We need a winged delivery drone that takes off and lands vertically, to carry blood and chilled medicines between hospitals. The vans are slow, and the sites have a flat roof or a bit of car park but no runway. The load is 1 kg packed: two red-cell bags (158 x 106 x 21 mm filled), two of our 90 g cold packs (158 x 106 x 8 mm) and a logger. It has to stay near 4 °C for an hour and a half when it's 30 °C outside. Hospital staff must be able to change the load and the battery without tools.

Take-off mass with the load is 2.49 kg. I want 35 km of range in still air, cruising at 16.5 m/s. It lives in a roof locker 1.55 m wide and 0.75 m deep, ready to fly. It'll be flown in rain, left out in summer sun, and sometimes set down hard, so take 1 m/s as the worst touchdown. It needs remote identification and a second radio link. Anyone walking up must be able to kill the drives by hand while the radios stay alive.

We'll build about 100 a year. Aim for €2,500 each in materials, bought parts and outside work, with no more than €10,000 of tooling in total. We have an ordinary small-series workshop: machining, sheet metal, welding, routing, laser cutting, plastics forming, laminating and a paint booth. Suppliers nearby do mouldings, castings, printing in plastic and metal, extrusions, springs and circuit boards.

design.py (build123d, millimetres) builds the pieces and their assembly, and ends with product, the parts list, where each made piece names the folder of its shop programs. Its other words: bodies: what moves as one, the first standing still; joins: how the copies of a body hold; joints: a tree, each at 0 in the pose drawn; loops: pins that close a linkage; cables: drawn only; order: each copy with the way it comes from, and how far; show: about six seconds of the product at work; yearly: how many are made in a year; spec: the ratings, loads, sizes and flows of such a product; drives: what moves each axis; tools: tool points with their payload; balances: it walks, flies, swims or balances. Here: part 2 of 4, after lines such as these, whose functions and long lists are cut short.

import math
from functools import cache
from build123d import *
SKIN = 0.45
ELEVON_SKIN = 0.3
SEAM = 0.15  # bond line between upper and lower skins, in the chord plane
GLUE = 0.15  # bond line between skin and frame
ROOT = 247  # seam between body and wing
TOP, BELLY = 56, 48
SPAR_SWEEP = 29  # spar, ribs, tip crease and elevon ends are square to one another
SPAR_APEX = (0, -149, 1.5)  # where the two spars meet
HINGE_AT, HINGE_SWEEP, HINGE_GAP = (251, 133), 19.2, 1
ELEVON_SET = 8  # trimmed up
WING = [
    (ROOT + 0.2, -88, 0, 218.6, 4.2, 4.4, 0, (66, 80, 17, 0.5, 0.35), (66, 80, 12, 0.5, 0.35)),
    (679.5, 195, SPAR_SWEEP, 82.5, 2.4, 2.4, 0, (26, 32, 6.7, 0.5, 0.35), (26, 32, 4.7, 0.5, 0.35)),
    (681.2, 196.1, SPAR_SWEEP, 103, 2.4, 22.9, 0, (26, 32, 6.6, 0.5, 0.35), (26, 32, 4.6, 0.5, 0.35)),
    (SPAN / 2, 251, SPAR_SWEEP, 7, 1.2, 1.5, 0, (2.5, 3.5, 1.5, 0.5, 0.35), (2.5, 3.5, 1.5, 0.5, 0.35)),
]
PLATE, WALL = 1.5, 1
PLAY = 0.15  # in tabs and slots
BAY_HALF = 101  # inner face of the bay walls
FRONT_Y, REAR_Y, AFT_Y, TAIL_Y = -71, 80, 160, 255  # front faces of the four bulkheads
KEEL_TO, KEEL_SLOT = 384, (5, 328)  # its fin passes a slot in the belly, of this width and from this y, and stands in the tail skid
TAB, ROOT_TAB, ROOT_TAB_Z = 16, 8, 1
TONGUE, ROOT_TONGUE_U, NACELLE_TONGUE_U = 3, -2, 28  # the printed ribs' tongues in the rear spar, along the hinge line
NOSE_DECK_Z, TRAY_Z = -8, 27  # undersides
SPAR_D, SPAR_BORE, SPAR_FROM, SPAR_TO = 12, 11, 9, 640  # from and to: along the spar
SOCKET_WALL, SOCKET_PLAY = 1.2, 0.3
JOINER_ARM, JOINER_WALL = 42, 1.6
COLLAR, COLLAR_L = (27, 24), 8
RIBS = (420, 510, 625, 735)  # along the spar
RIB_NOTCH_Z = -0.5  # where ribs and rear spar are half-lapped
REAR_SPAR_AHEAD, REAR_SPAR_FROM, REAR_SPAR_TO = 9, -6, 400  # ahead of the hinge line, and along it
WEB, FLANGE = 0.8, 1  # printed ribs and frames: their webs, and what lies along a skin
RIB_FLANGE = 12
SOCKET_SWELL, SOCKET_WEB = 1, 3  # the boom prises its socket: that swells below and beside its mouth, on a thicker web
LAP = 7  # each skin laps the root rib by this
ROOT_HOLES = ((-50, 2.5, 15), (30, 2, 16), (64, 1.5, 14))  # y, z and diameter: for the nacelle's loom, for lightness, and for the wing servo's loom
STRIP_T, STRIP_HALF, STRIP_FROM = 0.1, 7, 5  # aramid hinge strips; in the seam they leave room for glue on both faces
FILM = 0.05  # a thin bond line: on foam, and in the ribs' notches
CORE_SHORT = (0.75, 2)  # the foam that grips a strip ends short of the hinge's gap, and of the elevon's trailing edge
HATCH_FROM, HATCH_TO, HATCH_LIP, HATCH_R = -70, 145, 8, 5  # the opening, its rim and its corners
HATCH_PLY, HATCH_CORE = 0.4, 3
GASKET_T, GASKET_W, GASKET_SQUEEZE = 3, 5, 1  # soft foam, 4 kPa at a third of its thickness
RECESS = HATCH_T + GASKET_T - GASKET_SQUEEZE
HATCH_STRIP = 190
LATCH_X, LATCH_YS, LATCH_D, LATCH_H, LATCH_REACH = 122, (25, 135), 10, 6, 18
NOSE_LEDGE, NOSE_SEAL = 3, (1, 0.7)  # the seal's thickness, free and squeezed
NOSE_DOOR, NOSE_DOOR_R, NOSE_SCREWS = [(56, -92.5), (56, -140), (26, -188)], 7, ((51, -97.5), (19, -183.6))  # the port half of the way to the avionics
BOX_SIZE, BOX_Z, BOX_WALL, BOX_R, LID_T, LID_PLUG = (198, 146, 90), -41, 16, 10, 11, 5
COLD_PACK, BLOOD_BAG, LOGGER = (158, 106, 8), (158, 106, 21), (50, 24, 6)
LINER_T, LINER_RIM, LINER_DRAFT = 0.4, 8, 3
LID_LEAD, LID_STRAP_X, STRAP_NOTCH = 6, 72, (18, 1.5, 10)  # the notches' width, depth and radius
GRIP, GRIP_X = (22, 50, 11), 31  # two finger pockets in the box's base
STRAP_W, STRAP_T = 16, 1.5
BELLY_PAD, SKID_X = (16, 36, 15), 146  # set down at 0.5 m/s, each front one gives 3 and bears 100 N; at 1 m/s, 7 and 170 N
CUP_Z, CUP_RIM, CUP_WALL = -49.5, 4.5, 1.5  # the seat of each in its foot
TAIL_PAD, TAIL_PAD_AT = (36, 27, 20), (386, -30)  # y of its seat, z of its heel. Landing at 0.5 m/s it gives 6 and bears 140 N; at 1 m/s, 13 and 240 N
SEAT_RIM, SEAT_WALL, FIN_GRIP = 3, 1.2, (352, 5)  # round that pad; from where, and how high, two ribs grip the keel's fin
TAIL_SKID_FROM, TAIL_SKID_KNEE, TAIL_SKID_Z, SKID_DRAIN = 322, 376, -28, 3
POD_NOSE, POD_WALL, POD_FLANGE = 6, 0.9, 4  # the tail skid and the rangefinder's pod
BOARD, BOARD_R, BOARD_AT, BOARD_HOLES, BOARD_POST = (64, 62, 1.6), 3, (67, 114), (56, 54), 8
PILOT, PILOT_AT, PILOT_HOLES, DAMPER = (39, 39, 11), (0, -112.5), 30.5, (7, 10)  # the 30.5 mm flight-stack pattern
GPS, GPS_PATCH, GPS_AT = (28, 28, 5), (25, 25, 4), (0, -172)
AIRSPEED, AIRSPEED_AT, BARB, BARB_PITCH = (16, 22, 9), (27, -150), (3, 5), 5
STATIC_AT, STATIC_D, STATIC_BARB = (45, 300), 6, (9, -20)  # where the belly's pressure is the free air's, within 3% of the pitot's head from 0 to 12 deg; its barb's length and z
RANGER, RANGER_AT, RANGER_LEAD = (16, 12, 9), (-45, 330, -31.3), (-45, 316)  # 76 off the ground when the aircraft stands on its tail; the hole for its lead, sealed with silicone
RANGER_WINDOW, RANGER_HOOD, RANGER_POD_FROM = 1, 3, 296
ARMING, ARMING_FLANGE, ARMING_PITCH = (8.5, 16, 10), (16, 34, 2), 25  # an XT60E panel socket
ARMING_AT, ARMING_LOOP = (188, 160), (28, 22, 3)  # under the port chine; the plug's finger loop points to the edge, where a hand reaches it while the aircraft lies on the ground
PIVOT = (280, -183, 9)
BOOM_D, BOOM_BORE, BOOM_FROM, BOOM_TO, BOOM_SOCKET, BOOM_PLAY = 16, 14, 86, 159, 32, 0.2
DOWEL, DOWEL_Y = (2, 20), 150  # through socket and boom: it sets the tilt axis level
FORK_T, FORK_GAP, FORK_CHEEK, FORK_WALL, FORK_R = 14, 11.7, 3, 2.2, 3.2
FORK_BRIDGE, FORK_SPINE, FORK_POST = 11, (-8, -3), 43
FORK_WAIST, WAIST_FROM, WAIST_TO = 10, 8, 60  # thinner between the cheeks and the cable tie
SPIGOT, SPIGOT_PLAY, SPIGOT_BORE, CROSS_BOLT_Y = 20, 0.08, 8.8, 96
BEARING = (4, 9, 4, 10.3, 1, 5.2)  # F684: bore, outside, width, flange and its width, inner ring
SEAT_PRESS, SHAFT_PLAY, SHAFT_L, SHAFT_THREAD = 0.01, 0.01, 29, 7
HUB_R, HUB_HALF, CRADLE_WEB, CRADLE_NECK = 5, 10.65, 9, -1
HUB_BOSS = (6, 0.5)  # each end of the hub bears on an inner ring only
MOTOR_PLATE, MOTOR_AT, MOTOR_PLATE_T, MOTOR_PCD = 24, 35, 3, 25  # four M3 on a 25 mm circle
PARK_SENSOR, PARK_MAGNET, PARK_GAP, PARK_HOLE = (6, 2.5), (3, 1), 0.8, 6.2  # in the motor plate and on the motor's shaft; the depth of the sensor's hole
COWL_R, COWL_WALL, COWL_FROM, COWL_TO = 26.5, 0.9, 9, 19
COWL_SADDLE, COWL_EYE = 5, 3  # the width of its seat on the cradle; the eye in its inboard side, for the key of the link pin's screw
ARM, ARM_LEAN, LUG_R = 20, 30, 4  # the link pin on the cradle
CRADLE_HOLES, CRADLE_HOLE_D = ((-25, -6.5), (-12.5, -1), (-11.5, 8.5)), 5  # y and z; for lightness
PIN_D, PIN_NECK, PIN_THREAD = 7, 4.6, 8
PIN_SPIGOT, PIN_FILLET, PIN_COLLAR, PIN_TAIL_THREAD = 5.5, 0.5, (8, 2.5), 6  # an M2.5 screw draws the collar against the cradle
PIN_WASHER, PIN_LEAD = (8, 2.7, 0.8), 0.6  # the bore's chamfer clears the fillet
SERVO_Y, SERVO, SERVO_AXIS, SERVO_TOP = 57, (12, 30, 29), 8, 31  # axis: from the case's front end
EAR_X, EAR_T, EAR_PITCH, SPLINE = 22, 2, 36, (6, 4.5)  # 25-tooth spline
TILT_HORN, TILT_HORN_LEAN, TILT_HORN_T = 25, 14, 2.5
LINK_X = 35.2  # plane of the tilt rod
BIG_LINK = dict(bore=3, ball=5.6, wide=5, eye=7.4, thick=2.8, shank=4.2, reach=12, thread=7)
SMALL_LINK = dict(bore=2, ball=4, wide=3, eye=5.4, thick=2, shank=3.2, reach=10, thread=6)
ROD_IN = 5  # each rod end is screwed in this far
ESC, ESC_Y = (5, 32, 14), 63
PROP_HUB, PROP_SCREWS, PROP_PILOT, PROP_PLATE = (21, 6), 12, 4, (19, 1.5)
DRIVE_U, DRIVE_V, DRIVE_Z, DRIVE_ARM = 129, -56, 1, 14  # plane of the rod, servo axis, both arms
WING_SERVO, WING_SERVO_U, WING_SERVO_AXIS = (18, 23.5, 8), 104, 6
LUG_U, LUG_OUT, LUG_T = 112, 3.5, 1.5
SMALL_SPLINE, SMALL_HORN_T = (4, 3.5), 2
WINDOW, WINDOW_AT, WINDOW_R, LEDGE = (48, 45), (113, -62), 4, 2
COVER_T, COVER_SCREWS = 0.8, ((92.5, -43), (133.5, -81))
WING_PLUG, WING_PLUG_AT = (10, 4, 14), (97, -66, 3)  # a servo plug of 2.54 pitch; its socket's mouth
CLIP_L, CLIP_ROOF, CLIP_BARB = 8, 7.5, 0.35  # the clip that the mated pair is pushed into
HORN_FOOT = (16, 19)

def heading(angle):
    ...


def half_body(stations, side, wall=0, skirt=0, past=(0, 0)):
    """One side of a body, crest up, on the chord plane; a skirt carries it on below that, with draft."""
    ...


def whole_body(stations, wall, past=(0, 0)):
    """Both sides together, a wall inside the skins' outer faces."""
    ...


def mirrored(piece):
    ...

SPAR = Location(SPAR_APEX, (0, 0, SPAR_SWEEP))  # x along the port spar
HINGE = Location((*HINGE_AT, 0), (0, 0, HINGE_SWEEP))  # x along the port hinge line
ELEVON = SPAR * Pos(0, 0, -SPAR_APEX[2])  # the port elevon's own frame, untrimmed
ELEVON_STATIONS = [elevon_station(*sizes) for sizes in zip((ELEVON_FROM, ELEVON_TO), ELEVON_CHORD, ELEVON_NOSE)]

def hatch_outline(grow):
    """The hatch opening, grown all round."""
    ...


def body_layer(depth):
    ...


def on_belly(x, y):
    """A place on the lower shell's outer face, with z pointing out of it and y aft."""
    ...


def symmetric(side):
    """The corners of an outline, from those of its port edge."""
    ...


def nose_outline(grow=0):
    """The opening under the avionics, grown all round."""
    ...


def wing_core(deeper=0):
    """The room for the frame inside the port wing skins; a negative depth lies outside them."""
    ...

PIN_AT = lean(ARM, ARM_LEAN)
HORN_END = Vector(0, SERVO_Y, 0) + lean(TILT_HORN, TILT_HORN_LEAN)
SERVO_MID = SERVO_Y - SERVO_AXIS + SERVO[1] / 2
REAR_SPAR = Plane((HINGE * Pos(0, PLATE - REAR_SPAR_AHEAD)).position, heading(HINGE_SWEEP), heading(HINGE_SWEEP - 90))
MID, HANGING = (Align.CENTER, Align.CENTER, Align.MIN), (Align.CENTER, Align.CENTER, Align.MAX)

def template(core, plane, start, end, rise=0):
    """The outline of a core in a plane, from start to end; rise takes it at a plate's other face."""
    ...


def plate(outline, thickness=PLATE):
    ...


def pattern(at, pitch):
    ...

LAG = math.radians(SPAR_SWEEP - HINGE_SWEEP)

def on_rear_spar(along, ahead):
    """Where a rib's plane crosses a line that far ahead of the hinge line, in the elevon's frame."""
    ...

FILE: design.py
def make_rear_spar():
    """Its notches give every rib its station."""
    with BuildSketch() as spar:
        add(template(wing_core(), REAR_SPAR, REAR_SPAR_FROM, REAR_SPAR_TO))
        for along in RIBS:
            with Locations(((HINGE.inverse() * ELEVON * Pos(on_rear_spar(along + PLATE / 2, REAR_SPAR_AHEAD - PLATE / 2))).position.X, RIB_NOTCH_Z - FILM)):
                Rectangle(PLATE / math.cos(LAG) + PLATE * math.tan(LAG) + FILM, 10, align=(Align.CENTER, Align.MIN), mode=Mode.SUBTRACT)
        with Locations((ROOT_TONGUE_U, -PLAY / 2), (NACELLE_TONGUE_U, -PLAY / 2)):
            Rectangle(TONGUE + SOCKET_PLAY, 10, align=(Align.CENTER, Align.MIN), mode=Mode.SUBTRACT)
    return plate(spar.sketch)


def tube(outside, bore, length, lead=0):
    with BuildPart() as piece:
        with BuildSketch():
            Circle(outside / 2)
            Circle(bore / 2, mode=Mode.SUBTRACT)
        extrude(amount=length)
        if lead:
            chamfer(piece.edges().filter_by(GeomType.CIRCLE).group_by(SortBy.RADIUS)[-1], lead)
    return piece.part


def make_main_spar():
    return tube(SPAR_D, SPAR_BORE, SPAR_TO - SPAR_FROM, 0.3)


def make_boom():
    """Bought with both holes drilled in one jig, square to each other: the dowel's clocks it in the rib, the bolt's clocks the fork on it."""
    with BuildPart() as boom:
        add(tube(BOOM_D, BOOM_BORE, BOOM_TO - BOOM_FROM, 0.5))
        with Locations(Location((0, 0, CROSS_BOLT_Y - BOOM_FROM), (90, 0, 0))):
            Cylinder(1.55, BOOM_D + 2, mode=Mode.SUBTRACT)
        with Locations(Location((0, 0, DOWEL_Y - BOOM_FROM), (0, 90, 0))):
            Cylinder(DOWEL[0] / 2 + 0.025, BOOM_D + 2, mode=Mode.SUBTRACT)
    return boom.part


def along_spar(diameter, start, end):
    return Solid.make_cylinder(diameter / 2, end - start, Plane(SPAR * Pos(start, 0) * Rot(0, 90, 0)))


def slab(x0, x1, place=Location()):
    return Solid.make_box(x1 - x0, 1000, 100, Plane(place * Pos(x0, -500, -50)))


def ahead_of_rear_spar(gap):
    return Solid.make_box(1000, 500, 100, Plane(HINGE * Pos(-300, -500 - REAR_SPAR_AHEAD - gap, -50)))


def make_spar_joiner():
    bore, foot = SPAR_D + SOCKET_PLAY, NOSE_DECK_Z + PLATE + 0.1
    tip = (SPAR * Pos(JOINER_ARM - 6, 0)).position
    with BuildPart() as joiner:
        add(along_spar(bore + 2 * JOINER_WALL, -6, JOINER_ARM))
        with BuildSketch(Plane.XY.offset(foot)):  # the foot, which is also the gusset between the arms
            Polygon((-1, SPAR_APEX[1] - 6), (tip.X, tip.Y - 6), (tip.X, tip.Y - 0.5), (-1, tip.Y - 0.5), align=None)
        extrude(amount=2.5)
        split(bisect_by=Plane.YZ)
        add(along_spar(bore, SPAR_FROM - 0.1, JOINER_ARM + 1), mode=Mode.SUBTRACT)
        with Locations(SPAR * Pos(JOINER_ARM, 0) * Rot(0, 90, 0)):
            Cone(bore / 2 - 0.1, bore / 2 + 1.1, 1.2, mode=Mode.SUBTRACT)  # lead-in
        mirror(about=Plane.YZ)
    return joiner.part


def make_spar_collar():
    """It leads the spar's load into the bay wall."""
    bore, skew = SPAR_D + SOCKET_PLAY, Rot(0, 0, SPAR_SWEEP) * Rot(0, 90, 0)
    with BuildPart() as collar:
        with Locations(skew):
            Cylinder(bore / 2 + SOCKET_WALL, 40)
        Box(COLLAR_L, 60, 60, align=(Align.MIN, Align.CENTER, Align.CENTER), mode=Mode.INTERSECT)
        with BuildSketch(Plane.YZ):
            SlotOverall(*COLLAR)
        extrude(amount=SOCKET_WALL)
        with Locations(skew):
            Cylinder(bore / 2, 50, mode=Mode.SUBTRACT)
    return collar.part


def tongue(u):
    """On a printed rib's tail, for its notch in the rear spar."""
    return Solid.make_box(TONGUE, PLATE + WEB / 2, 10, Plane(HINGE * Pos(u - TONGUE / 2, -REAR_SPAR_AHEAD - WEB / 2))) & wing_core(WEB / 2)


def holes_along_x(holes):
    return [Solid.make_cylinder(d / 2, 100, Plane((ROOT - 30, y, z), z_dir=(1, 0, 0))) for y, z, d in holes]


@cache
def make_port_root_rib():
    """A channel under the seam: body shell and wing skins lap on its flange."""
    bore, x0, x1 = SPAR_D + SOCKET_PLAY, ROOT - LAP, ROOT + LAP
    with BuildPart() as rib:
        add(wing_core() & slab(x0, x1) & ahead_of_rear_spar(0.1))
        add(wing_core(FLANGE) & slab(x0 + WEB, x1 + 1) & ahead_of_rear_spar(0.1 + WEB), mode=Mode.SUBTRACT)
        add(along_spar(bore + 2 * SOCKET_WALL, 250, 320) & slab(x0 + WEB / 2, x1))
        add(tongue(ROOT_TONGUE_U))
        add([along_spar(bore, 250, 320), *holes_along_x(ROOT_HOLES)], mode=Mode.SUBTRACT)
        with Locations((x0, REAR_Y + PLATE / 2, ROOT_TAB_Z)):  # wide, since the rib comes along the spar
            Box(4, PLATE + 2, ROOT_TAB + PLAY, mode=Mode.SUBTRACT)
    return rib.part


def make_starboard_root_rib():
    return mirrored(make_port_root_rib())


@cache
def make_port_nacelle_rib():
    """An I-section that leads the boom's load into both spars."""
    bore, x, half = SPAR_D + SOCKET_PLAY, PIVOT[0], RIB_FLANGE / 2
    mouth = Plane((x, PIVOT[1] + BOOM_TO - BOOM_SOCKET, PIVOT[2]), z_dir=(0, 1, 0))
    with BuildPart() as rib:
        add(wing_core() & slab(x - half, x + half) & ahead_of_rear_spar(0.1))
        for x0, x1 in ((x - half - 1, x - WEB / 2), (x + WEB / 2, x + half + 1)):
            add(wing_core(FLANGE) & slab(x0, x1) & ahead_of_rear_spar(0.1 + WEB), mode=Mode.SUBTRACT)
        add(Solid.make_box(SOCKET_WEB, BOOM_SOCKET + 6, 30, Plane((x - SOCKET_WEB / 2, mouth.origin.Y - 1, PIVOT[2] - 30))) & wing_core(WEB / 2))
        split(bisect_by=mouth)
        add(along_spar(bore + 2 * SOCKET_WALL, 290, 350) & slab(x - half - 4, x + half + 4))
        for along, swell in ((0, SOCKET_SWELL), (BOOM_SOCKET + 0.1 + SOCKET_WALL, 0)):
            with BuildSketch(mouth.offset(along).shift_origin(mouth.origin + (0, along, -swell))):
                Circle((BOOM_D + BOOM_PLAY) / 2 + SOCKET_WALL + swell)
        loft(ruled=True)
        with BuildSketch(mouth):
            Circle((BOOM_D + BOOM_PLAY) / 2)
        extrude(amount=BOOM_SOCKET + 0.1, mode=Mode.SUBTRACT)
        add(tongue(NACELLE_TONGUE_U))
        add([along_spar(bore, 290, 350), *holes_along_x([*ROOT_HOLES[2:], (PIVOT[1] + DOWEL_Y, PIVOT[2], DOWEL[0] + 0.1)])], mode=Mode.SUBTRACT)
    return rib.part


def make_starboard_nacelle_rib():
    return mirrored(make_port_nacelle_rib())


# ================================================================ tilt unit
def rounded_at(sketch, corners, radius):
    """The sketch with those of its corners rounded."""
    with BuildSketch() as rounded:
        add(sketch)
        fillet([v for v in rounded.vertices() if any((Vector(v) - Vector(c)).length < 0.01 for c in corners)], radius)
    return rounded.sketch


CHEEK_X = FORK_GAP + FORK_CHEEK
SERVO_BAY = (SERVO_MID - SERVO[1] / 2 - 0.3, SERVO_MID + SERVO[1] / 2 + 0.3)
EAR_HOLES = (SERVO_MID - EAR_PITCH / 2, SERVO_MID + EAR_PITCH / 2)
EAR_THREAD = 7


def fork_outline():
    """From above, with the spigot still square."""
    back, pad, knee, nose = FORK_SPINE[0], FORK_SPINE[1], FORK_BRIDGE + 5, -FORK_T / 2
    inside = [(-FORK_GAP, FORK_BRIDGE), (FORK_GAP, FORK_BRIDGE), (pad, SERVO_BAY[0]), (pad, SERVO_BAY[1]), (-back, BOOM_FROM), (CHEEK_X, knee), (back, FORK_POST)]
    with BuildSketch() as outline:
        Polygon((-CHEEK_X, nose), (-FORK_GAP, nose), *inside[:2], (FORK_GAP, nose), (CHEEK_X, nose), inside[5], (EAR_X, FORK_POST - 3), (EAR_X, SERVO_BAY[0]),
                *inside[2:4], (EAR_X, SERVO_BAY[1]), (EAR_X, BOOM_FROM), inside[4], (-back, BOOM_FROM + SPIGOT), (back, BOOM_FROM + SPIGOT), inside[6], (-CHEEK_X, knee), align=None)
    return rounded_at(outline.sketch, inside, FORK_R)


def fork_window():
    with BuildSketch() as window:
        front = FORK_BRIDGE + FORK_WALL
        Polygon((FORK_WALL - CHEEK_X - 0.6, front), (CHEEK_X - FORK_WALL - 0.8, front), (EAR_X - FORK_WALL + 0.8, FORK_POST), (FORK_SPINE[0] + FORK_WALL + 0.1, FORK_POST), align=None)
        fillet(window.vertices(), FORK_R)
    return window.sketch


def make_tilt_fork():
    """. It is the same either way up, so one piece serves both sides."""
    with BuildPart() as fork:
        extrude(fork_outline(), amount=FORK_T / 2, both=True)
        extrude(fork_window(), amount=FORK_T, both=True, mode=Mode.SUBTRACT)
        with BuildSketch(Plane.YZ):  # round cheeks
            Rectangle(FORK_T, 2 * FORK_T, align=(Align.MAX, Align.CENTER))
            Circle(FORK_T / 2, mode=Mode.SUBTRACT)
        extrude(amount=CHEEK_X + 1, both=True, mode=Mode.SUBTRACT)
        with BuildSketch(Plane.YZ):  # both bearing seats in line
            Circle((BEARING[1] - SEAT_PRESS) / 2)
        extrude(amount=CHEEK_X + 1, both=True, mode=Mode.SUBTRACT)
        with Locations(*[(0, (WAIST_FROM + WAIST_TO) / 2, side * FORK_T / 2) for side in (1, -1)]):
            Box(60, WAIST_TO - WAIST_FROM, FORK_T - FORK_WAIST, mode=Mode.SUBTRACT)
        shoulder = Plane((0, BOOM_FROM, 0), z_dir=(0, 1, 0))
        with BuildSketch(shoulder):  # the spigot for the boom
            Rectangle(60, 60)
            Circle((BOOM_BORE - SPIGOT_PLAY) / 2, mode=Mode.SUBTRACT)
        extrude(amount=SPIGOT + 1, mode=Mode.SUBTRACT)
        chamfer(fork.faces().sort_by(Axis.Y)[-1].edges(), 0.5)
        with BuildSketch(shoulder.offset(-3)):
            Circle(SPIGOT_BORE / 2)
        extrude(amount=SPIGOT + 4, mode=Mode.SUBTRACT)
        with Locations((0, CROSS_BOLT_Y)):
            Cylinder(1.5, FORK_T + 2, mode=Mode.SUBTRACT)  # M3
        with Locations(*[Location((EAR_X, y, 0), (0, -90, 0)) for y in EAR_HOLES]):
            Cylinder(1, EAR_THREAD, align=MID, mode=Mode.SUBTRACT)  # M2
            Cylinder(0.8, EAR_THREAD + 2, align=MID, mode=Mode.SUBTRACT)
    return fork.part


PLATE_BACK = MOTOR_PLATE_T - MOTOR_AT
MOTOR_HOLES = [(MOTOR_PCD / 2 * heading(a).X, MOTOR_PCD / 2 * heading(a).Y) for a in (45, 135, 225, 315)]


def cradle_outline():
    """From the side. The neck keeps below the axis, to pass the nacelle's lip when the rotor points up."""
    half, lug_back = MOTOR_PLATE / 2, PIN_AT.Y + LUG_R
    inside = [(lug_back, HUB_R), (PIN_AT.Y - LUG_R - 5, CRADLE_NECK), (PLATE_BACK, CRADLE_NECK)]
    with BuildSketch() as outline:
        with BuildLine():
            hub = CenterArc((0, 0), HUB_R, -75, 165)
            lug = CenterArc((PIN_AT.Y, PIN_AT.Z), LUG_R, 0, 164)
            Polyline(hub @ 1, inside[0], lug @ 0)
            Polyline(lug @ 1, *inside[1:], (PLATE_BACK, half), (-MOTOR_AT, half), (-MOTOR_AT, -half), (PLATE_BACK + 6, -half), hub @ 0)
        make_face()
    return rounded_at(outline.sketch, inside, FORK_R)


def make_cradle():
    """It passes through the cowl."""
    with BuildPart() as cradle:
        extrude(Plane.YZ * cradle_outline(), amount=CRADLE_WEB / 2, both=True)
        with Locations((0, -MOTOR_AT, 0)):
            Box(MOTOR_PLATE, MOTOR_PLATE_T, MOTOR_PLATE, align=(Align.CENTER, Align.MIN, Align.CENTER))
        with Locations(Rot(0, 90, 0)):
            Cylinder(HUB_R, 2 * (HUB_HALF - HUB_BOSS[1]))
            Cylinder(HUB_BOSS[0] / 2, 2 * HUB_HALF)
            Cylinder(BEARING[0] / 2, 2 * HUB_HALF, mode=Mode.SUBTRACT)
        with Locations(Location(PIN_AT, (0, 90, 0))):
            Cylinder(PIN_SPIGOT / 2, CRADLE_WEB, mode=Mode.SUBTRACT)
        chamfer(cradle.edges(Select.LAST).filter_by(GeomType.CIRCLE), PIN_LEAD)
        with Locations(Location((0, -MOTOR_AT, 0), (-90, 0, 0))):  # the parking sensor's hole, which ends in the drill's point
            r = PARK_SENSOR[0] / 2
            add(turned((0, 0), (r, 0), (r, PARK_HOLE), (0, PARK_HOLE + r / math.tan(math.radians(59)))), mode=Mode.SUBTRACT)
        with Locations(*[Location((0, y, z), (0, 90, 0)) for y, z in CRADLE_HOLES]):
            Cylinder(CRADLE_HOLE_D / 2, CRADLE_WEB, mode=Mode.SUBTRACT)
        with Locations(*[Location((x, PLATE_BACK, z), (90, 0, 0)) for x, z in MOTOR_HOLES]):
            Cylinder(1.6, MOTOR_PLATE_T, align=MID, mode=Mode.SUBTRACT)
    return cradle.part


@cache
def make_port_cowl():
    """A ball zone about the tilt axis, which fills the nacelle's mouth."""
    with BuildPart() as cowl:
        with Locations(Rot(90, 0, 0)):
            Sphere(COWL_R)
            Sphere(COWL_R - COWL_WALL, mode=Mode.SUBTRACT)
        add(Solid.make_box(COWL_SADDLE, 60, 20, Plane((-COWL_SADDLE / 2, -30, MOTOR_PLATE / 2 + 0.5))) & Solid.make_sphere(COWL_R - COWL_WALL / 2))  # its saddle
        with BuildSketch(Plane.YZ):  # bonded on the cradle's lug
            add(cradle_outline())
            offset(amount=GLUE)
        extrude(amount=COWL_SADDLE, both=True, mode=Mode.SUBTRACT)
        with Locations((0, -COWL_FROM, 0)):
            Box(60, COWL_TO - COWL_FROM, 60, align=(Align.CENTER, Align.MAX, Align.CENTER), mode=Mode.INTERSECT)
        for width, way in ((PIN_D + 2 * GLUE, 1), (COWL_EYE, -1)):  # both notches are open aft
            with BuildSketch(Plane.YZ):
                with Locations((PIN_AT.Y + 2, PIN_AT.Z)):
                    SlotCenterToCenter(4, width)
            extrude(amount=way * COWL_R, mode=Mode.SUBTRACT)
    return cowl.part


def make_starboard_cowl():
    return mirrored(make_port_cowl())


def turned(*profile):
    """A round piece along z from its half section (radius, z)."""
    with BuildPart() as piece:
        with BuildSketch(Plane.XZ):
            Polygon(*profile, align=None)
        revolve(axis=Axis.Z)
    return piece.part


def make_pivot_shaft():
    """Tapped M2.5 at both ends."""
    r, end = (BEARING[0] - SHAFT_PLAY) / 2, SHAFT_L / 2
    half = [(0, end - SHAFT_THREAD - 2), (1.025, end - SHAFT_THREAD - 2), (1.025, end - SHAFT_THREAD), (1.25, end - SHAFT_THREAD), (1.25, end), (r - 0.3, end), (r, end - 0.3)]
    return turned(*half, *((x, -z) for x, z in half[::-1]))


PIN_L = LINK_X - BIG_LINK["wide"] / 2 - CRADLE_WEB / 2
PIN_TAIL, PIN_PLAY = CRADLE_WEB - 0.2, 0.04


def make_link_pin():
    """Tapped at both ends: M3 for the ball link, and M2.5 for the screw that holds it in the cradle."""
    r, collar, tail = (PIN_SPIGOT - PIN_PLAY) / 2, PIN_COLLAR[0] / 2, PIN_TAIL_THREAD - PIN_TAIL
    with BuildPart() as pin:
        with BuildSketch(Plane.XZ) as section:
            Polygon((0, tail + 2), (1.025, tail + 2), (1.025, tail), (1.25, tail), (1.25, -PIN_TAIL), (r - 0.4, -PIN_TAIL), (r, 0.4 - PIN_TAIL), (r, 0), (collar, 0),
                    (collar, PIN_COLLAR[1]), (PIN_D / 2, PIN_COLLAR[1] + 2), (PIN_D / 2, PIN_L - 3), (PIN_NECK / 2, PIN_L), (1.5, PIN_L),
                    (1.5, PIN_L - PIN_THREAD), (1.25, PIN_L - PIN_THREAD), (1.25, PIN_L - PIN_THREAD - 2), (0, PIN_L - PIN_THREAD - 2), align=None)
            fillet(section.vertices().sort_by_distance((r, 0))[0], PIN_FILLET)
        revolve(axis=Axis.Z)
    return pin.part


def make_bearing_outer_ring():
    """With its two shields."""
    _, outside, width, flange, flange_t, inner = BEARING
    rim, bore = outside / 2 - 0.55, inner / 2 + 0.04
    return turned((bore, 0.3), (rim, 0.3), (rim, 0), (flange / 2, 0), (flange / 2, flange_t), (outside / 2, flange_t), (outside / 2, width - 0.2), (outside / 2 - 0.2, width),
                  (rim, width), (rim, width - 0.3), (bore, width - 0.3))


def make_bearing_inner_ring():
    return tube(BEARING[5], BEARING[0], BEARING[2])


def spline(diameter):
    with BuildSketch() as teeth:
        Polygon(*[heading(90 + k * 7.2) * (diameter / 2 - 0.25 * (k % 2)) for k in range(50)], align=None)
    return teeth.sketch


SERVO_FACE = SERVO_TOP - EAR_X  # servo sizes run along its output axis from the underside of its ears


def make_tilt_servo_case():
    with BuildPart() as case:
        with Locations((0, SERVO_MID - SERVO_Y, SERVO_FACE - SERVO[2])):
            Box(*SERVO, align=MID)
        fillet(case.edges().filter_by(Axis.Z), 1.5)
        chamfer(case.faces().sort_by(Axis.Z)[-1].edges(), 0.5)
        with BuildSketch():
            with Locations((0, SERVO_MID - SERVO_Y)):
                RectangleRounded(8, EAR_PITCH + 5, 2)
                with GridLocations(0, EAR_PITCH, 1, 2):
                    Circle(1.1, mode=Mode.SUBTRACT)
        extrude(amount=EAR_T)
        with Locations((0, 0, SERVO_FACE - 4)):
            Cylinder(SPLINE[0] / 2 + 0.04, 4, align=MID, mode=Mode.SUBTRACT)
    return case.part


def servo_output(diameter, length, screw, deep):
    with BuildPart() as output:
        Cylinder(diameter / 2, 3.9, align=HANGING)
        extrude(spline(diameter), amount=length)
        with Locations((0, 0, length - deep)):
            Cylinder(screw / 2, deep, align=MID, mode=Mode.SUBTRACT)
    return output.part


def servo_horn(shaft, start, arm_at, thick, reach, screw, head):
    """A splined hub from start, and an arm along y that is tapped at its end."""
    with BuildPart() as horn:
        with Locations((0, 0, start)):
            Cylinder(shaft[0] / 2 + 1.4, arm_at + thick - start, align=MID)
        with BuildSketch(Plane.XY.offset(arm_at)):
            Polygon((shaft[0] / 2 + 0.6, 0), (screw + 0.2, reach), (-screw - 0.2, reach), (-shaft[0] / 2 - 0.6, 0), align=None)
            with Locations((0, reach)):
                Circle(screw + 0.2)
                Circle(screw / 2, mode=Mode.SUBTRACT)
        extrude(amount=thick)
        extrude(spline(shaft[0]), amount=shaft[1], mode=Mode.SUBTRACT)
        Cylinder(screw / 2 + 0.1, 40, mode=Mode.SUBTRACT)
        if head:
            with Locations((0, 0, arm_at)):
                Cylinder(head / 2, thick, align=MID, mode=Mode.SUBTRACT)
    return horn.part


HORN_X = LINK_X + BIG_LINK["wide"] / 2  # inner face of the tilt horn's arm


def make_tilt_servo_output():
    return servo_output(*SPLINE, 3, 6)


def make_tilt_horn():
    return servo_horn(SPLINE, 1, HORN_X - SERVO_TOP, TILT_HORN_T, TILT_HORN, 3, 6.1)


def link_body(bore, ball, wide, eye, thick, shank, reach, thread):
    with BuildPart() as link:
        Cylinder(eye / 2, thick)
        with BuildSketch():
            Polygon((0, eye / 2 - 1), (thick / 2 - 0.1, eye / 2 - 1), (thick / 2 - 0.1, eye / 2), (shank / 2, eye / 2 + 1.5), (shank / 2, reach), (bore / 2, reach),
                    (bore / 2, reach - thread), (0, reach - thread), align=None)
        revolve(axis=Axis.Y)
        Sphere(ball / 2 + 0.03, mode=Mode.SUBTRACT)
    return link.part


def link_ball(bore, ball, wide, **_):
    with BuildPart() as piece:
        Sphere(ball / 2)
        Cylinder(bore / 2 + 0.6, wide)
        Box(ball + 1, ball + 1, wide, mode=Mode.INTERSECT)
        Cylinder(bore / 2, wide, mode=Mode.SUBTRACT)
    return piece.part


def rod_length(centres, link):
    return round(centres - 2 * (link["reach"] - ROD_IN))


TILT_ROD_L = rod_length((HORN_END - PIN_AT).length, BIG_LINK)
ELEVON_ROD_L = rod_length(-DRIVE_V, SMALL_LINK)
ROD_THREAD = 8


def rod(diameter, length):
    with BuildPart() as piece:
        Cylinder(diameter / 2, length)
        chamfer(piece.edges().filter_by(GeomType.CIRCLE), 0.3)
    return piece.part


def make_tilt_rod():
    return rod(BIG_LINK["bore"], TILT_ROD_L)


def make_elevon_rod():
    return rod(SMALL_LINK["bore"], ELEVON_ROD_L)


def make_propeller_plate():
    with BuildSketch() as outline:
        Circle(PROP_PLATE[0] / 2)
        with GridLocations(PROP_SCREWS, 0, 2, 1):
            Circle(1.6, mode=Mode.SUBTRACT)
    return plate(outline.sketch, PROP_PLATE[1])


def disc(diameter, height):
    with BuildPart() as piece:
        Cylinder(diameter / 2, height, align=MID)
        chamfer(piece.edges().filter_by(GeomType.CIRCLE), 0.15)
    return piece.part


def block(size, corner=1.5):
    """A bought unit's case, standing on z = 0."""
    with BuildPart() as case:
        with BuildSketch():
            RectangleRounded(*size[:2], corner)
        extrude(amount=size[2])
        chamfer(case.faces().sort_by(Axis.Z)[-1].edges(), 0.4)
    return case.part


def keyed(width, height):
    """A plug's section: two corners are cut, so that it fits one way round."""
    with BuildSketch() as section:
        Rectangle(width, height)
        chamfer(section.vertices().group_by(Axis.X)[0], height / 4)
    return section.sketch


def socket_half(size):
    """A bought socket, with its mouth on z = 0."""
    with BuildPart() as half:
        Box(*size, align=HANGING)
        extrude(keyed(size[0] - 2, size[1] - 2), amount=-size[2] / 2, mode=Mode.SUBTRACT)
    return half.part


def plug_half(size):
    with BuildPart() as half:
        Box(*size, align=MID)
        extrude(keyed(size[0] - 1.96, size[1] - 1.96), amount=0.2 - size[2] / 2)
    return half.part


def band(width, height, thick, wide):
    """A strap along y round a bundle of that width and height."""
    with BuildPart() as strap:
        with BuildSketch(Plane.XZ):
            RectangleRounded(width + 2 * thick, height + 2 * thick, thick)
            Rectangle(width, height, mode=Mode.SUBTRACT)
        extrude(amount=wide / 2, both=True)
    return strap.part


TIED = FORK_SPINE[1] - FORK_SPINE[0] + ESC[0]  # the controller and the fork's spine


def make_cable_tie():
    with BuildPart() as tie:
        add(band(TIED, FORK_T, 1, 2.5))
        with Locations((0, 0, FORK_T / 2 + 0.5)):
            Box(5, 4.7, 3.6, align=MID)
    return tie.part


# ================================================================ elevon, and its drive in the wing
def make_hinge_strip():
    """Each leaf is bonded on both faces over 5 of its width: between the wing's two lands, and between the elevon's two cores."""
    aft = heading(ELEVON_SET) * STRIP_HALF
    with BuildPart() as strip:
        with BuildSketch(Plane.YZ):
            Polygon(*[(y, z + side * STRIP_T / 2) for side in (-1, 1) for y, z in [(-STRIP_HALF, 0), (0, 0), (aft.X, aft.Y)][::-side]], align=None)
        extrude(amount=REAR_SPAR_TO / 2, both=True)
    return strip.part


ON_HINGE = HINGE.inverse() * ELEVON  # the elevon's frame, seen from the hinge line


def land_outline():
    with BuildSketch() as outline:
        with Locations((0, PLATE + FILM - REAR_SPAR_AHEAD)):
            Rectangle(STRIP_FROM + REAR_SPAR_TO, REAR_SPAR_AHEAD - PLATE - FILM - HINGE_GAP - CORE_SHORT[0], align=(Align.MIN, Align.MIN))
    return outline.sketch


def core_outline():
    nose, tail = [[(s[0], s[1] + at(s)) for s in ELEVON_STATIONS] for at in (lambda s: CORE_SHORT[0], lambda s: s[3] - CORE_SHORT[1])]
    with BuildSketch() as outline:
        Polygon(*nose, *tail[::-1], align=None)
    return outline.sketch


def filling(outline, room):
    """Rigid foam that fills a room within an outline, down to the glue on the hinge strip."""
    with BuildPart() as foam:
        extrude(outline, amount=10, dir=(0, 0, 1))
        add(room, mode=Mode.INTERSECT)
    return foam.part

@cache
def make_hinge_land_a():
    """Behind the rear spar: above the strip in the port wing, and below it in the starboard one."""
    return filling(land_outline(), HINGE.inverse() * half_body(WING[:2], -1, SKIN + GLUE))


def make_hinge_land_b():
    return mirrored(make_hinge_land_a())


@cache
def make_elevon_core_a():
    """It fills skin A, and backs the horn and the trailing edge's seam."""
    return filling(core_outline(), half_body(ELEVON_STATIONS, 1, ELEVON_SKIN + 2 * FILM, past=(1, 1)))


def make_elevon_core_b():
    return mirrored(make_elevon_core_a())


SMALL_HORN_U = DRIVE_U - SMALL_LINK["wide"] / 2 - SMALL_HORN_T  # inner face of both horns


@cache
def make_port_elevon_horn():
    with BuildPart() as horn:
        add(ON_HINGE * whole_body(ELEVON_STATIONS, -GLUE - 1))
        with Locations((SMALL_HORN_U + SMALL_HORN_T / 2, 6, -1)):  # the foot
            Box(*HORN_FOOT, 10, align=(Align.CENTER, Align.MIN, Align.MAX), mode=Mode.INTERSECT)
        with BuildSketch(Plane.YZ.offset(SMALL_HORN_U)):
            Polygon((8, -1), (8, -4), (-2.1, 1.8 - DRIVE_ARM), (1.4, -2.4 - DRIVE_ARM), (22, -3), (22, -1), align=None)
            with Locations((0, -DRIVE_ARM)):
                Circle(2.9)
                Circle(1.1, mode=Mode.SUBTRACT)
        extrude(amount=SMALL_HORN_T)
        add(ON_HINGE * whole_body(ELEVON_STATIONS, -GLUE), mode=Mode.SUBTRACT)
    return horn.part


def make_starboard_elevon_horn():
    return mirrored(make_port_elevon_horn())


WING_SERVO_MID = DRIVE_V + WING_SERVO_AXIS - WING_SERVO[1] / 2
WING_SERVO_TOP = WING_SERVO_U + WING_SERVO[0]
LUGS = [(LUG_U, WING_SERVO_MID + side * (WING_SERVO[1] / 2 + LUG_OUT)) for side in (1, -1)]


def make_wing_servo_case():
    """Its output axis is z; it lies on its flat side, held by two lugs."""
    with BuildPart() as case:
        with Locations((0, WING_SERVO_MID - DRIVE_V, -WING_SERVO[0])):
            Box(*WING_SERVO[::-1], align=MID)
        fillet(case.edges().filter_by(Axis.Z), 1)
        with BuildSketch(Plane.YZ):
            with Locations((WING_SERVO_MID - DRIVE_V, LUG_U - WING_SERVO_TOP)):
                SlotCenterToCenter(WING_SERVO[1] + 2 * LUG_OUT, 5.4)
                with GridLocations(WING_SERVO[1] + 2 * LUG_OUT, 0, 2, 1):
                    Circle(1.2, mode=Mode.SUBTRACT)
        extrude(amount=LUG_T / 2, both=True)
        Cylinder(SMALL_SPLINE[0] / 2 + 0.04, 8, mode=Mode.SUBTRACT)
    return case.part


def make_wing_servo_output():
    return servo_output(*SMALL_SPLINE, 2, 5)


def make_wing_servo_horn():
    return servo_horn(SMALL_SPLINE, 0.8, SMALL_HORN_U - WING_SERVO_TOP, SMALL_HORN_T, DRIVE_ARM, 2, 0)


def window_prism(grow):
    with BuildPart() as prism:
        with BuildSketch():
            with Locations(WINDOW_AT):
                RectangleRounded(WINDOW[0] + 2 * grow, WINDOW[1] + 2 * grow, WINDOW_R + grow)
        extrude(amount=30, both=True)
    return prism.part


def core_at_hinge(deeper):
    return HINGE.inverse() * wing_core(deeper)


@cache
def cover_seat(u, v):
    """The height of the flat pad under a cover screw's head."""
    line = core_at_hinge(-COVER_T).intersect(Edge.make_line((u, v, -30), (u, v, 0))).edges()[0]
    return round(line.bounding_box().min.Z - 0.4, 1)


@cache
def make_port_servo_frame():
    """A wall from skin to skin round the window, with a ledge for the cover, two posts for the servo, and a clip for its plug and socket."""
    with BuildPart() as frame:
        add(core_at_hinge(0) & window_prism(4))
        add(core_at_hinge(WEB), mode=Mode.SUBTRACT)
        split(bisect_by=Plane.XY, keep=Keep.BOTTOM)
        add(window_prism(-LEDGE), mode=Mode.SUBTRACT)
        with BuildSketch(Plane.XY.offset(-20)) as wall:
            with Locations(WINDOW_AT):
                RectangleRounded(WINDOW[0] + 2 * WEB, WINDOW[1] + 2 * WEB, WINDOW_R + WEB)
                RectangleRounded(*WINDOW, WINDOW_R, mode=Mode.SUBTRACT)
            with Locations(*COVER_SCREWS):
                Circle(3.6)
        add(extrude(wall.sketch, amount=40, mode=Mode.PRIVATE) & core_at_hinge(0))
        with BuildSketch(Plane.XY.offset(DRIVE_Z + LUG_T / 2)) as posts:
            for (u, v), way in zip(LUGS, (Align.MIN, Align.MAX)):
                with Locations((u, v + (-2.9 if way == Align.MIN else 2.9))):
                    Rectangle(6, 12, align=(Align.CENTER, way))
            with Locations(WINDOW_AT):
                Rectangle(WINDOW[0], WINDOW[1] + WEB, mode=Mode.INTERSECT)
        add(extrude(posts.sketch, amount=20, mode=Mode.PRIVATE) & core_at_hinge(0))
        with Locations(*LUGS, *COVER_SCREWS):
            Cylinder(0.85, 40, mode=Mode.SUBTRACT)
        u, v, z = WING_PLUG_AT
        side, below = WING_PLUG[0] / 2 + 0.05, -WING_PLUG[1] / 2
        across = Plane((u, v - (WING_PLUG[2] - CLIP_L) / 2, z), (1, 0, 0), (0, -1, 0))
        with BuildSketch(across) as clip:  # two barbed arms and a stop hang from a pad on the upper skin
            Polygon((0, 20), (0, 0.05 - below), (WEB / 2, 0.05 - below), (WEB / 2, CLIP_ROOF), (side, CLIP_ROOF), (side, below), (side - 0.05 - CLIP_BARB, below - 0.2),
                    (side - 0.05 - CLIP_BARB, below - 0.5), (side + 0.1, below - 1.5), (side + WEB, below - 1.5), (side + WEB, 20), align=None)
            mirror(about=Plane.YZ)
            with Locations((0, CLIP_ROOF)):
                Rectangle(u - WINDOW_AT[0] + (WINDOW[0] + WEB) / 2, 20, align=(Align.MAX, Align.MIN))
        add(extrude(clip.sketch, amount=CLIP_L, dir=across.z_dir, mode=Mode.PRIVATE) & core_at_hinge(0))
        with Locations((u, WINDOW_AT[1] - WINDOW[1] / 2, z)):  # the loom's way in, which passes its socket
            Box(WING_PLUG[0] + 1, 6, WING_PLUG[1] + 1.4, mode=Mode.SUBTRACT)
    return frame.part


def make_starboard_servo_frame():
    return mirrored(make_port_servo_frame())


@cache
def make_port_servo_cover():
    """Flush in the window, with a blister over horn and link that is open aft."""
    def blister(grow):
        u, floor, nose = DRIVE_U - 0.6, DRIVE_Z - DRIVE_ARM - 3.8 - grow, DRIVE_V - 11 - 0.4 * grow
        with BuildPart() as bump:
            with BuildSketch(Plane.YZ.offset(u)):
                Polygon((nose - 7 - grow, -4), (nose + 2, floor), (-30, floor), (-30, -4), align=None)
            extrude(amount=4.6 + grow, both=True)
            fillet(bump.edges().filter_by_position(Axis.Z, floor, -4, (True, False)).filter_by(lambda e: e.center().Y < -31), 1.5 + grow)
        return bump.part
    with BuildPart() as cover:
        add(core_at_hinge(-COVER_T) & window_prism(-0.3))
        split(bisect_by=Plane.XY, keep=Keep.BOTTOM)
        add(blister(WEB) & window_prism(-0.3))
        for u, v in COVER_SCREWS:
            with Locations((u, v, cover_seat(u, v))):
                Cylinder(2.5, 3, align=MID)
                Cylinder(1.2, 10, mode=Mode.SUBTRACT)
        add([blister(0), core_at_hinge(0)], mode=Mode.SUBTRACT)
    return cover.part


def make_starboard_servo_cover():
    return mirrored(make_port_servo_cover())


# ================================================================ hatch, load and skids
HATCH_Z = -BELLY - SEAM / 2
HATCH_REACH = HATCH_LIP + RECESS - HATCH_PLY - 1  # of the outer ply, which bridges the seat's bank and clears it by twice the forming tolerance
HATCH_AXIS_Y = HATCH_FROM - HATCH_REACH - 1
BOX_Y = (FRONT_Y + WALL + REAR_Y) / 2
TUB_H = BOX_SIZE[2] - LID_T
HOLD = (BOX_SIZE[0] - 2 * BOX_WALL, BOX_SIZE[1] - 2 * BOX_WALL, TUB_H - BOX_WALL)  # the room in the tub
HOLD_R = 10


def make_hatch():
    return plate(hatch_outline(HATCH_REACH), HATCH_PLY)


def make_hatch_core():
    with BuildSketch() as core:
        add(hatch_outline(HATCH_LIP + 0.3))
        with Locations((0, (HATCH_FROM + HATCH_TO) / 2)):
            with GridLocations(33, 35, 6, 6):
                RectangleRounded(28, 30, 5, mode=Mode.SUBTRACT)
    return plate(core.sketch, HATCH_CORE)


def make_hatch_lining():
    return plate(hatch_outline(HATCH_LIP + 0.3), HATCH_PLY)


def make_hatch_gasket():
    """Its cross bar seals the bay from the battery. It is drawn at its free thickness."""
    with BuildSketch() as gasket:
        add(hatch_outline(1 + GASKET_W))
        add(hatch_outline(1), mode=Mode.SUBTRACT)
        with Locations((0, REAR_Y + PLATE / 2)):
            Rectangle(2 * BAY_HALF + 4, GASKET_W)
    return plate(gasket.sketch, GASKET_T)


def make_hatch_strip():
    with BuildPart() as strip:
        Box(HATCH_STRIP, 2 * STRIP_HALF, STRIP_T, align=HANGING)
    return strip.part


def make_latch_block():
    """Bonded to the belly and the bay wall, over the bank of the hatch's seat."""
    wall, bank, foot = BAY_HALF + WALL + GLUE - LATCH_X, BAY_HALF + HATCH_LIP + 0.4 - LATCH_X, SKIN + GLUE
    with BuildPart() as pad:
        with BuildSketch(Plane.XZ):
            Polygon((wall, foot + RECESS), (bank, foot + RECESS), (bank + RECESS, foot), (7.5, foot), (7.5, LATCH_H), (-7, LATCH_H),
                    (bank + 1, foot + RECESS + 2.5), (wall, foot + RECESS + 2.5), align=None)
        extrude(amount=7.5, both=True)
        Cylinder(LATCH_D / 2 + 0.1, 20, mode=Mode.SUBTRACT)
    return pad.part


def make_latch_housing():
    return turned((2.55, 0), (LATCH_D / 2, 0), (LATCH_D / 2, LATCH_H), (4.05, LATCH_H), (4.05, 4), (2.55, 4))


def make_latch_button():
    with BuildPart() as button:
        with BuildSketch(Plane.XY.offset(-0.05)) as tongue:
            with Locations((0, LATCH_REACH / 2 - 2)):
                SlotOverall(LATCH_REACH + 4, 8, rotation=90)
        extrude(amount=-2.45)
        pressing = button.faces().sort_by(Axis.Z)[-1]
        chamfer(pressing.edges(), 3, 1, reference=pressing)  # the ramp that draws the hatch in
        with BuildSketch(Plane.XY.offset(-2.5)):  # finger rib
            add(tongue.sketch_local)
            offset(amount=-2.8)
        extrude(amount=-3)
        add(turned((0, -2.5), (LATCH_D / 2, -2.5), (LATCH_D / 2, -0.05), (2.5, -0.05), (2.5, 4.05), (4, 4.05), (4, LATCH_H), (0, LATCH_H)))
    return button.part


def nose_prism(grow):
    with BuildPart() as prism:
        extrude(Pos(0, 0, -BELLY - 5) * nose_outline(grow), amount=BELLY, dir=(0, 0, 1))
    return prism.part


def nose_screws():
    return [on_belly(*at) * Pos(0, 0, COVER_T - SKIN) for at in symmetric(NOSE_SCREWS)]


def over_cover(height):
    """All that lies that far or more above the nose cover's inner face."""
    return Pos(0, 0, height) * body_layer(SKIN + GLUE)


def make_nose_frame():
    """Bonded inside the opening, with a ledge for the seal and four bosses that stop the cover."""
    with BuildPart() as frame:
        add(nose_prism(4))
        add([over_cover(NOSE_SEAL[1] + 0.9), nose_prism(-NOSE_LEDGE), nose_prism(0) - over_cover(NOSE_SEAL[1])], mode=Mode.SUBTRACT)
        with Locations(*nose_screws()):
            Cylinder(3.4, 7, align=HANGING)
        add(body_layer(SKIN + GLUE), mode=Mode.INTERSECT)
        with Locations(*nose_screws()):
            Cylinder(0.85, 7, align=HANGING, mode=Mode.SUBTRACT)
    return frame.part


def make_nose_seal():
    """Foam tape on the ledge, drawn at its free thickness."""
    with BuildPart() as seal:
        add(nose_prism(-0.4) - nose_prism(-NOSE_LEDGE))
        add(over_cover(NOSE_SEAL[1] - NOSE_SEAL[0]), mode=Mode.INTERSECT)
        add(over_cover(NOSE_SEAL[1]), mode=Mode.SUBTRACT)
        with Locations(*nose_screws()):
            Cylinder(3.5, 10, mode=Mode.SUBTRACT)
    return seal.part


def make_nose_cover():
    with BuildPart() as cover:
        add(body_layer(SKIN + GLUE - COVER_T) & nose_prism(-0.3))
        with Locations(*nose_screws()):
            Cylinder(2.5, 2, align=HANGING)
            Cylinder(1.2, 6, mode=Mode.SUBTRACT)
        add(body_layer(SKIN + GLUE), mode=Mode.SUBTRACT)
    return cover.part


def box_outline():
    """From above, with notches for the lid's two straps and for the aircraft's."""
    wide, deep, radius = STRAP_NOTCH
    with BuildSketch() as outline:
        RectangleRounded(*BOX_SIZE[:2], BOX_R)
        with GridLocations(2 * LID_STRAP_X, BOX_SIZE[1] + 2 * (radius - deep), 2, 2):
            SlotCenterToCenter(wide, 2 * radius, mode=Mode.SUBTRACT)
        with GridLocations(BOX_SIZE[0] + 2 * (radius - deep), 0, 2, 1):
            SlotCenterToCenter(wide, 2 * radius, rotation=90, mode=Mode.SUBTRACT)
    return outline.sketch


def box_grips():
    with BuildSketch() as grips:
        with GridLocations(2 * GRIP_X, 0, 2, 1):
            RectangleRounded(*GRIP[:2], 8)
    return grips.sketch


def make_cold_box():
    """With 180 g of cold packs it holds 4 deg C for an hour and a half, at 30 deg C outside.

    It goes in and out with the aircraft on its back: lid first, strapped shut, and held by the pockets in its base."""
    with BuildPart() as tub:
        extrude(box_outline(), amount=TUB_H)
        with BuildSketch(Plane.XY.offset(BOX_WALL)):
            RectangleRounded(*HOLD[:2], HOLD_R)
        extrude(amount=HOLD[2], mode=Mode.SUBTRACT)
        extrude(box_grips(), amount=GRIP[2], mode=Mode.SUBTRACT)
        with GridLocations(2 * LID_STRAP_X, 0, 2, 1):
            Box(STRAP_NOTCH[0], BOX_SIZE[1], STRAP_NOTCH[1], align=MID, mode=Mode.SUBTRACT)
    return tub.part


def liner_form(wall, below=0):
    """The liner upside down, from its flange: its outside."""
    top, slope = HOLD[2] + LINER_T - wall, math.tan(math.radians(LINER_DRAFT))
    with BuildPart() as form:
        for z in (-below, top):
            with BuildSketch(Plane.XY.offset(z)):
                shrink = 0.1 + wall + z * slope
                RectangleRounded(HOLD[0] - 2 * shrink, HOLD[1] - 2 * shrink, HOLD_R + 3 - shrink)
        loft(ruled=True)
        fillet(form.faces().sort_by(Axis.Z)[-1].edges(), 3 - wall)
    return form.part


def make_box_liner():
    with BuildPart() as liner:
        Box(HOLD[0] + 2 * LINER_RIM, HOLD[1] + 2 * LINER_RIM, LINER_T, align=MID)
        add(liner_form(0))
        add(liner_form(LINER_T, 1), mode=Mode.SUBTRACT)
    return liner.part


PLUG, LOGGER_POCKET = (HOLD[0] - 2, HOLD[1] - 2), (LOGGER[0] + 0.2, LOGGER[1] + 0.2, 5.1)


def make_box_lid():
    """Upside down: the plug stands on the lid, with a pocket for the logger. Its chamfer leads the box into the bay."""
    with BuildPart() as lid:
        with BuildSketch():
            RectangleRounded(*BOX_SIZE[:2], BOX_R)
        extrude(amount=LID_T - LINER_T)
        chamfer(lid.faces().sort_by(Axis.Z)[0].edges(), LID_LEAD)
        extrude(box_outline(), amount=LID_T, mode=Mode.INTERSECT)
        with BuildSketch():
            RectangleRounded(*PLUG, HOLD_R + 2)
        extrude(amount=LID_T - LINER_T + LID_PLUG)
        with BuildSketch(Plane.XY.offset(LID_T - LINER_T + LID_PLUG - LOGGER[2])):
            RectangleRounded(*LOGGER_POCKET)
        extrude(amount=LOGGER[2], mode=Mode.SUBTRACT)
    return lid.part


def make_lid_strap():
    """Round box and lid, in their notches."""
    side, top = BOX_SIZE[1] / 2 - STRAP_NOTCH[1], BOX_SIZE[2]
    with BuildPart() as strap:
        with BuildSketch(Plane.YZ):
            bundle = Polygon(*symmetric([(side, STRAP_NOTCH[1]), (side, top - LID_LEAD + STRAP_NOTCH[1]), (BOX_SIZE[1] / 2 - LID_LEAD, top)]), align=None)
            offset(amount=STRAP_T)
            add(bundle, mode=Mode.SUBTRACT)
        extrude(amount=STRAP_W / 2, both=True)
    return strap.part


def pouch(size, edge):
    with BuildPart() as bag:
        with BuildSketch():
            RectangleRounded(*size[:2], 14)
        extrude(amount=size[2])
        fillet(bag.edges().filter_by(Plane.XY), edge)
    return bag.part


def make_box_strap():
    """Its ends are bonded to the bay walls; it closes under the box, and draws into the box's notches."""
    notch, wall = BOX_SIZE[0] / 2 - STRAP_NOTCH[1] + 0.05, BAY_HALF - 0.1 - STRAP_T
    with BuildPart() as strap:
        with BuildSketch(Plane.XZ):
            bundle = Polygon(*symmetric([(notch, BOX_Z), (notch, BOX_Z + 25), (wall, BOX_Z + 40), (wall, BOX_Z + 70)]), align=None)
            offset(amount=STRAP_T)
            add(bundle, mode=Mode.SUBTRACT)
            with Locations((0, BOX_Z + 60)):
                Rectangle(3 * BAY_HALF, 20, align=(Align.CENTER, Align.MIN), mode=Mode.SUBTRACT)
        extrude(amount=STRAP_W / 2, both=True)
    return strap.part


def pad_outline(grow=0):
    with BuildSketch() as outline:
        SlotOverall(BELLY_PAD[1] + 2 * grow, BELLY_PAD[0] + 2 * grow, rotation=90)
    return outline.sketch


def make_belly_pad():
    return plate(pad_outline(), BELLY_PAD[2])


def make_belly_foot():
    """A cup for a pad, bonded to the belly across the edge of a frame."""
    with BuildPart() as foot:
        extrude(Pos(0, 0, -CUP_RIM) * pad_outline(GLUE + CUP_WALL), amount=CUP_RIM - CUP_Z - BELLY - SEAM / 2 - GLUE)
        extrude(pad_outline(GLUE), amount=-CUP_RIM, mode=Mode.SUBTRACT)
        chamfer(foot.faces().sort_by(Axis.Z)[0].inner_wires()[0].edges(), 0.4)
    return foot.part


def pod(x, half, start, knee, end, floor):
    """A hollow fairing on a flange, up to the chord plane: it widens from its nose to its knee, and ends square."""
    def outline(z, grow):
        with BuildSketch(Plane.XY.offset(z)) as shape:
            with Locations((x, 0)):
                Polygon(*symmetric([(POD_NOSE / 2, start), (half, knee), (half, end)]), align=None)
            fillet(shape.vertices().group_by(Axis.Y)[0], 2)
            if grow:
                offset(amount=grow)
        return shape.sketch
    with BuildPart() as fairing:
        extrude(outline(floor - POD_FLANGE, POD_FLANGE), amount=POD_FLANGE - floor, dir=(0, 0, 1))
        add(body_layer(-GLUE - FLANGE), mode=Mode.INTERSECT)
        split(bisect_by=Plane.XZ.offset(-end))
        extrude(outline(floor, 0), amount=-floor, dir=(0, 0, 1))
        extrude(outline(floor + POD_WALL, -POD_WALL), amount=-floor, dir=(0, 0, 1), mode=Mode.SUBTRACT)
    return fairing.part


def make_tail_pad():
    """The aircraft rears on its heel, and lands on its end, 22 behind the tail edge."""
    with BuildSketch() as pad:
        Rectangle(*TAIL_PAD[:2], align=(Align.CENTER, Align.MIN))
        fillet(pad.vertices().group_by(Axis.Y)[-1], 4)
    return plate(pad.sketch, TAIL_PAD[2])


def make_tail_skid():
    """It fairs the keel's fin, and spreads the fin's end into a seat for the tail pad."""
    seat, heel = TAIL_PAD_AT
    half, top, front = TAIL_PAD[0] / 2 + GLUE, heel + TAIL_PAD[2] + GLUE, KEEL_TO + GLUE
    with BuildPart() as skid:
        add(pod(0, half + SEAT_WALL, TAIL_SKID_FROM, TAIL_SKID_KNEE, seat, TAIL_SKID_Z))
        with Locations((0, front, TAIL_SKID_Z)):
            Box(2 * (half + SEAT_WALL), seat + SEAT_RIM - front, top + SEAT_WALL - TAIL_SKID_Z, align=(Align.CENTER, Align.MIN, Align.MIN))
            Box(PLATE + SOCKET_PLAY + 2 * POD_WALL, front - FIN_GRIP[0], POD_WALL + FIN_GRIP[1], align=(Align.CENTER, Align.MAX, Align.MIN))
        with Locations((0, front, TAIL_SKID_Z + POD_WALL)):
            Box(PLATE + SOCKET_PLAY, front - FIN_GRIP[0], FIN_GRIP[1], align=(Align.CENTER, Align.MAX, Align.MIN), mode=Mode.SUBTRACT)
        with Locations((0, seat, top)):
            Box(2 * half, SEAT_RIM, TAIL_PAD[2], align=(Align.CENTER, Align.MIN, Align.MAX), mode=Mode.SUBTRACT)
        with Locations(Location((0, front - SKID_DRAIN / 2 - 0.2, TAIL_SKID_Z + POD_WALL + FIN_GRIP[1] + SKID_DRAIN), (0, 90, 0))):
            Cylinder(SKID_DRAIN / 2, 3 * half, mode=Mode.SUBTRACT)  # it drains to both sides in the hover
        add(body_layer(-GLUE), mode=Mode.SUBTRACT)
    return skid.part


def make_rangefinder_pod():
    """The rangefinder looks aft out of it, past the tail pad: that is down in the hover. It never touches the ground."""
    x, y, z = RANGER_AT
    width, height, back, end = RANGER[0] + 2 * GLUE, RANGER[2] + 2 * GLUE, y - RANGER[1] / 2 - GLUE, y + RANGER[1] / 2 + RANGER_HOOD
    with BuildPart() as shell:
        add(pod(x, width / 2 + POD_WALL, RANGER_POD_FROM, RANGER_LEAD[1], end, z - GLUE - POD_WALL))
        with Locations((x, end, z - GLUE)):
            Box(width, RANGER_HOOD + RANGER[1] / 2, height + POD_WALL, align=(Align.CENTER, Align.MAX, Align.MIN))
            Box(width, end - back + POD_WALL, 1.5, align=(Align.CENTER, Align.MAX, Align.MIN))  # leaves the rangefinder's stop
            Box(width, end - back, height, align=(Align.CENTER, Align.MAX, Align.MIN), mode=Mode.SUBTRACT)
        add(body_layer(-GLUE), mode=Mode.SUBTRACT)
    return shell.part


def make_rangefinder_window():
    """Bonded into the pod all round, against the rangefinder's face."""
    with BuildSketch() as pane:
        Rectangle(RANGER[0], RANGER[2])
    return plate(pane.sketch, RANGER_WINDOW)


# ================================================================ equipment
def make_power_board():
    with BuildSketch() as board:
        RectangleRounded(*BOARD[:2], BOARD_R)
        with Locations(*pattern((0, 0), BOARD_HOLES)):
            Circle(1.6, mode=Mode.SUBTRACT)
    return plate(board.sketch, BOARD[2])


def make_autopilot():
    with BuildPart() as pilot:
        add(block(PILOT, 4))
        with Locations(*[(x, y, BOARD[2]) for x, y in pattern((0, 0), (PILOT_HOLES + 2, PILOT_HOLES + 2))]):
            Box(9, 9, PILOT[2], align=MID, mode=Mode.SUBTRACT)
        with Locations(*pattern((0, 0), (PILOT_HOLES, PILOT_HOLES))):
            Cylinder(1.6, 10, mode=Mode.SUBTRACT)
    return pilot.part


DAMPER_THREAD = 4.2


def make_damper():
    r, top = DAMPER[0] / 2, DAMPER[1]
    return turned((0, DAMPER_THREAD), (1.5, DAMPER_THREAD), (1.5, 0), (r, 0), (r, 3.5), (r - 0.8, top / 2), (r, top - 3.5), (r, top), (1.5, top), (1.5, top - DAMPER_THREAD), (0, top - DAMPER_THREAD))


def make_satellite_receiver():
    with BuildPart() as receiver:
        add(Rot(0, 180, 0) * block(GPS, 2))
        Box(*GPS_PATCH, align=MID)  # the aerial looks up through the deck
    return receiver.part


def make_airspeed_sensor():
    """Its two barbs point forward: pitot and static."""
    with BuildPart() as sensor:
        add(block(AIRSPEED))
        with BuildSketch(Plane((0, -AIRSPEED[1] / 2, AIRSPEED[2] / 2), (1, 0, 0), (0, -1, 0))):
            with GridLocations(BARB_PITCH, 0, 2, 1):
                Circle(BARB[0] / 2)
                Circle(0.6, mode=Mode.SUBTRACT)
        extrude(amount=BARB[1])
    return sensor.part


def make_static_port():
    """Bonded inside the belly, and flush in its hole. Its barb points forward, so that the hose drains in the hover."""
    reach, z = STATIC_BARB
    barb = Plane((*STATIC_AT, z), z_dir=(0, -1, 0))
    with BuildPart() as port:
        with Locations((*STATIC_AT, z + 2.8)):
            Cylinder(STATIC_D / 2 + 3, 20, align=HANGING)
        add(body_layer(SKIN + GLUE), mode=Mode.INTERSECT)
        add(over_cover(1.1), mode=Mode.SUBTRACT)
        add(Solid.make_cylinder(STATIC_D / 2 - GLUE, 20, Plane((*STATIC_AT, z + 2.8), z_dir=(0, 0, -1))) & body_layer(0))
        with BuildSketch(barb):
            Circle(1.6)
        extrude(amount=reach)
        add([Solid.make_cylinder(0.75, reach, barb), Solid.make_cylinder(1, 20, Plane((*STATIC_AT, z + 1), z_dir=(0, 0, -1)))], mode=Mode.SUBTRACT)
    return port.part


def make_rangefinder():
    with BuildPart() as ranger:
        add(block(RANGER, 1))
        with Locations(*[Location((x, RANGER[1] / 2, RANGER[2] / 2), (90, 0, 0)) for x in (-3.6, 3.6)]):
            Cylinder(2.6, 1.2, mode=Mode.SUBTRACT)  # lenses
    return ranger.part


ARMING_SCREWS = [Pos(0, end * ARMING_PITCH / 2, ARMING_FLANGE[2]) for end in (1, -1)]


def make_arming_seat():
    """Bonded inside the chine; its flat pad fills the shell's opening."""
    face = Plane(on_belly(*ARMING_AT))
    with BuildPart() as seat:
        with BuildSketch(face):
            RectangleRounded(ARMING_FLANGE[0] + 10, ARMING_FLANGE[1] + 10, 6)
        extrude(amount=6, both=True)
        add(body_layer(SKIN + GLUE + 1.2), mode=Mode.SUBTRACT)
        add(body_layer(SKIN + GLUE), mode=Mode.INTERSECT)
        with BuildSketch(face):
            RectangleRounded(*ARMING_FLANGE[:2], 4)
        extrude(amount=-1.4)
        with BuildSketch(face):  # the screws' bosses
            SlotCenterToCenter(ARMING_PITCH, 6.4, rotation=90)
        extrude(amount=-5.5)
        with BuildSketch(face):
            RectangleRounded(ARMING[0] + 0.6, ARMING[1] + 0.6, 2)
            with GridLocations(0, ARMING_PITCH, 1, 2):
                Circle(0.85)
        extrude(amount=-8, mode=Mode.SUBTRACT)
    return seat.part


def make_panel_socket():
    with BuildPart() as socket:
        add(Rot(0, 180, 0) * block(ARMING, 2))
        with BuildSketch():
            RectangleRounded(*ARMING_FLANGE[:2], 4)
            with GridLocations(0, ARMING_PITCH, 1, 2):
                Circle(1.3, mode=Mode.SUBTRACT)
        extrude(amount=ARMING_FLANGE[2])
        with BuildSketch(Plane.XY.offset(ARMING_FLANGE[2])):
            RectangleRounded(ARMING[0] - 2, ARMING[1] - 2, 1)
        extrude(amount=-7, mode=Mode.SUBTRACT)
    return socket.part
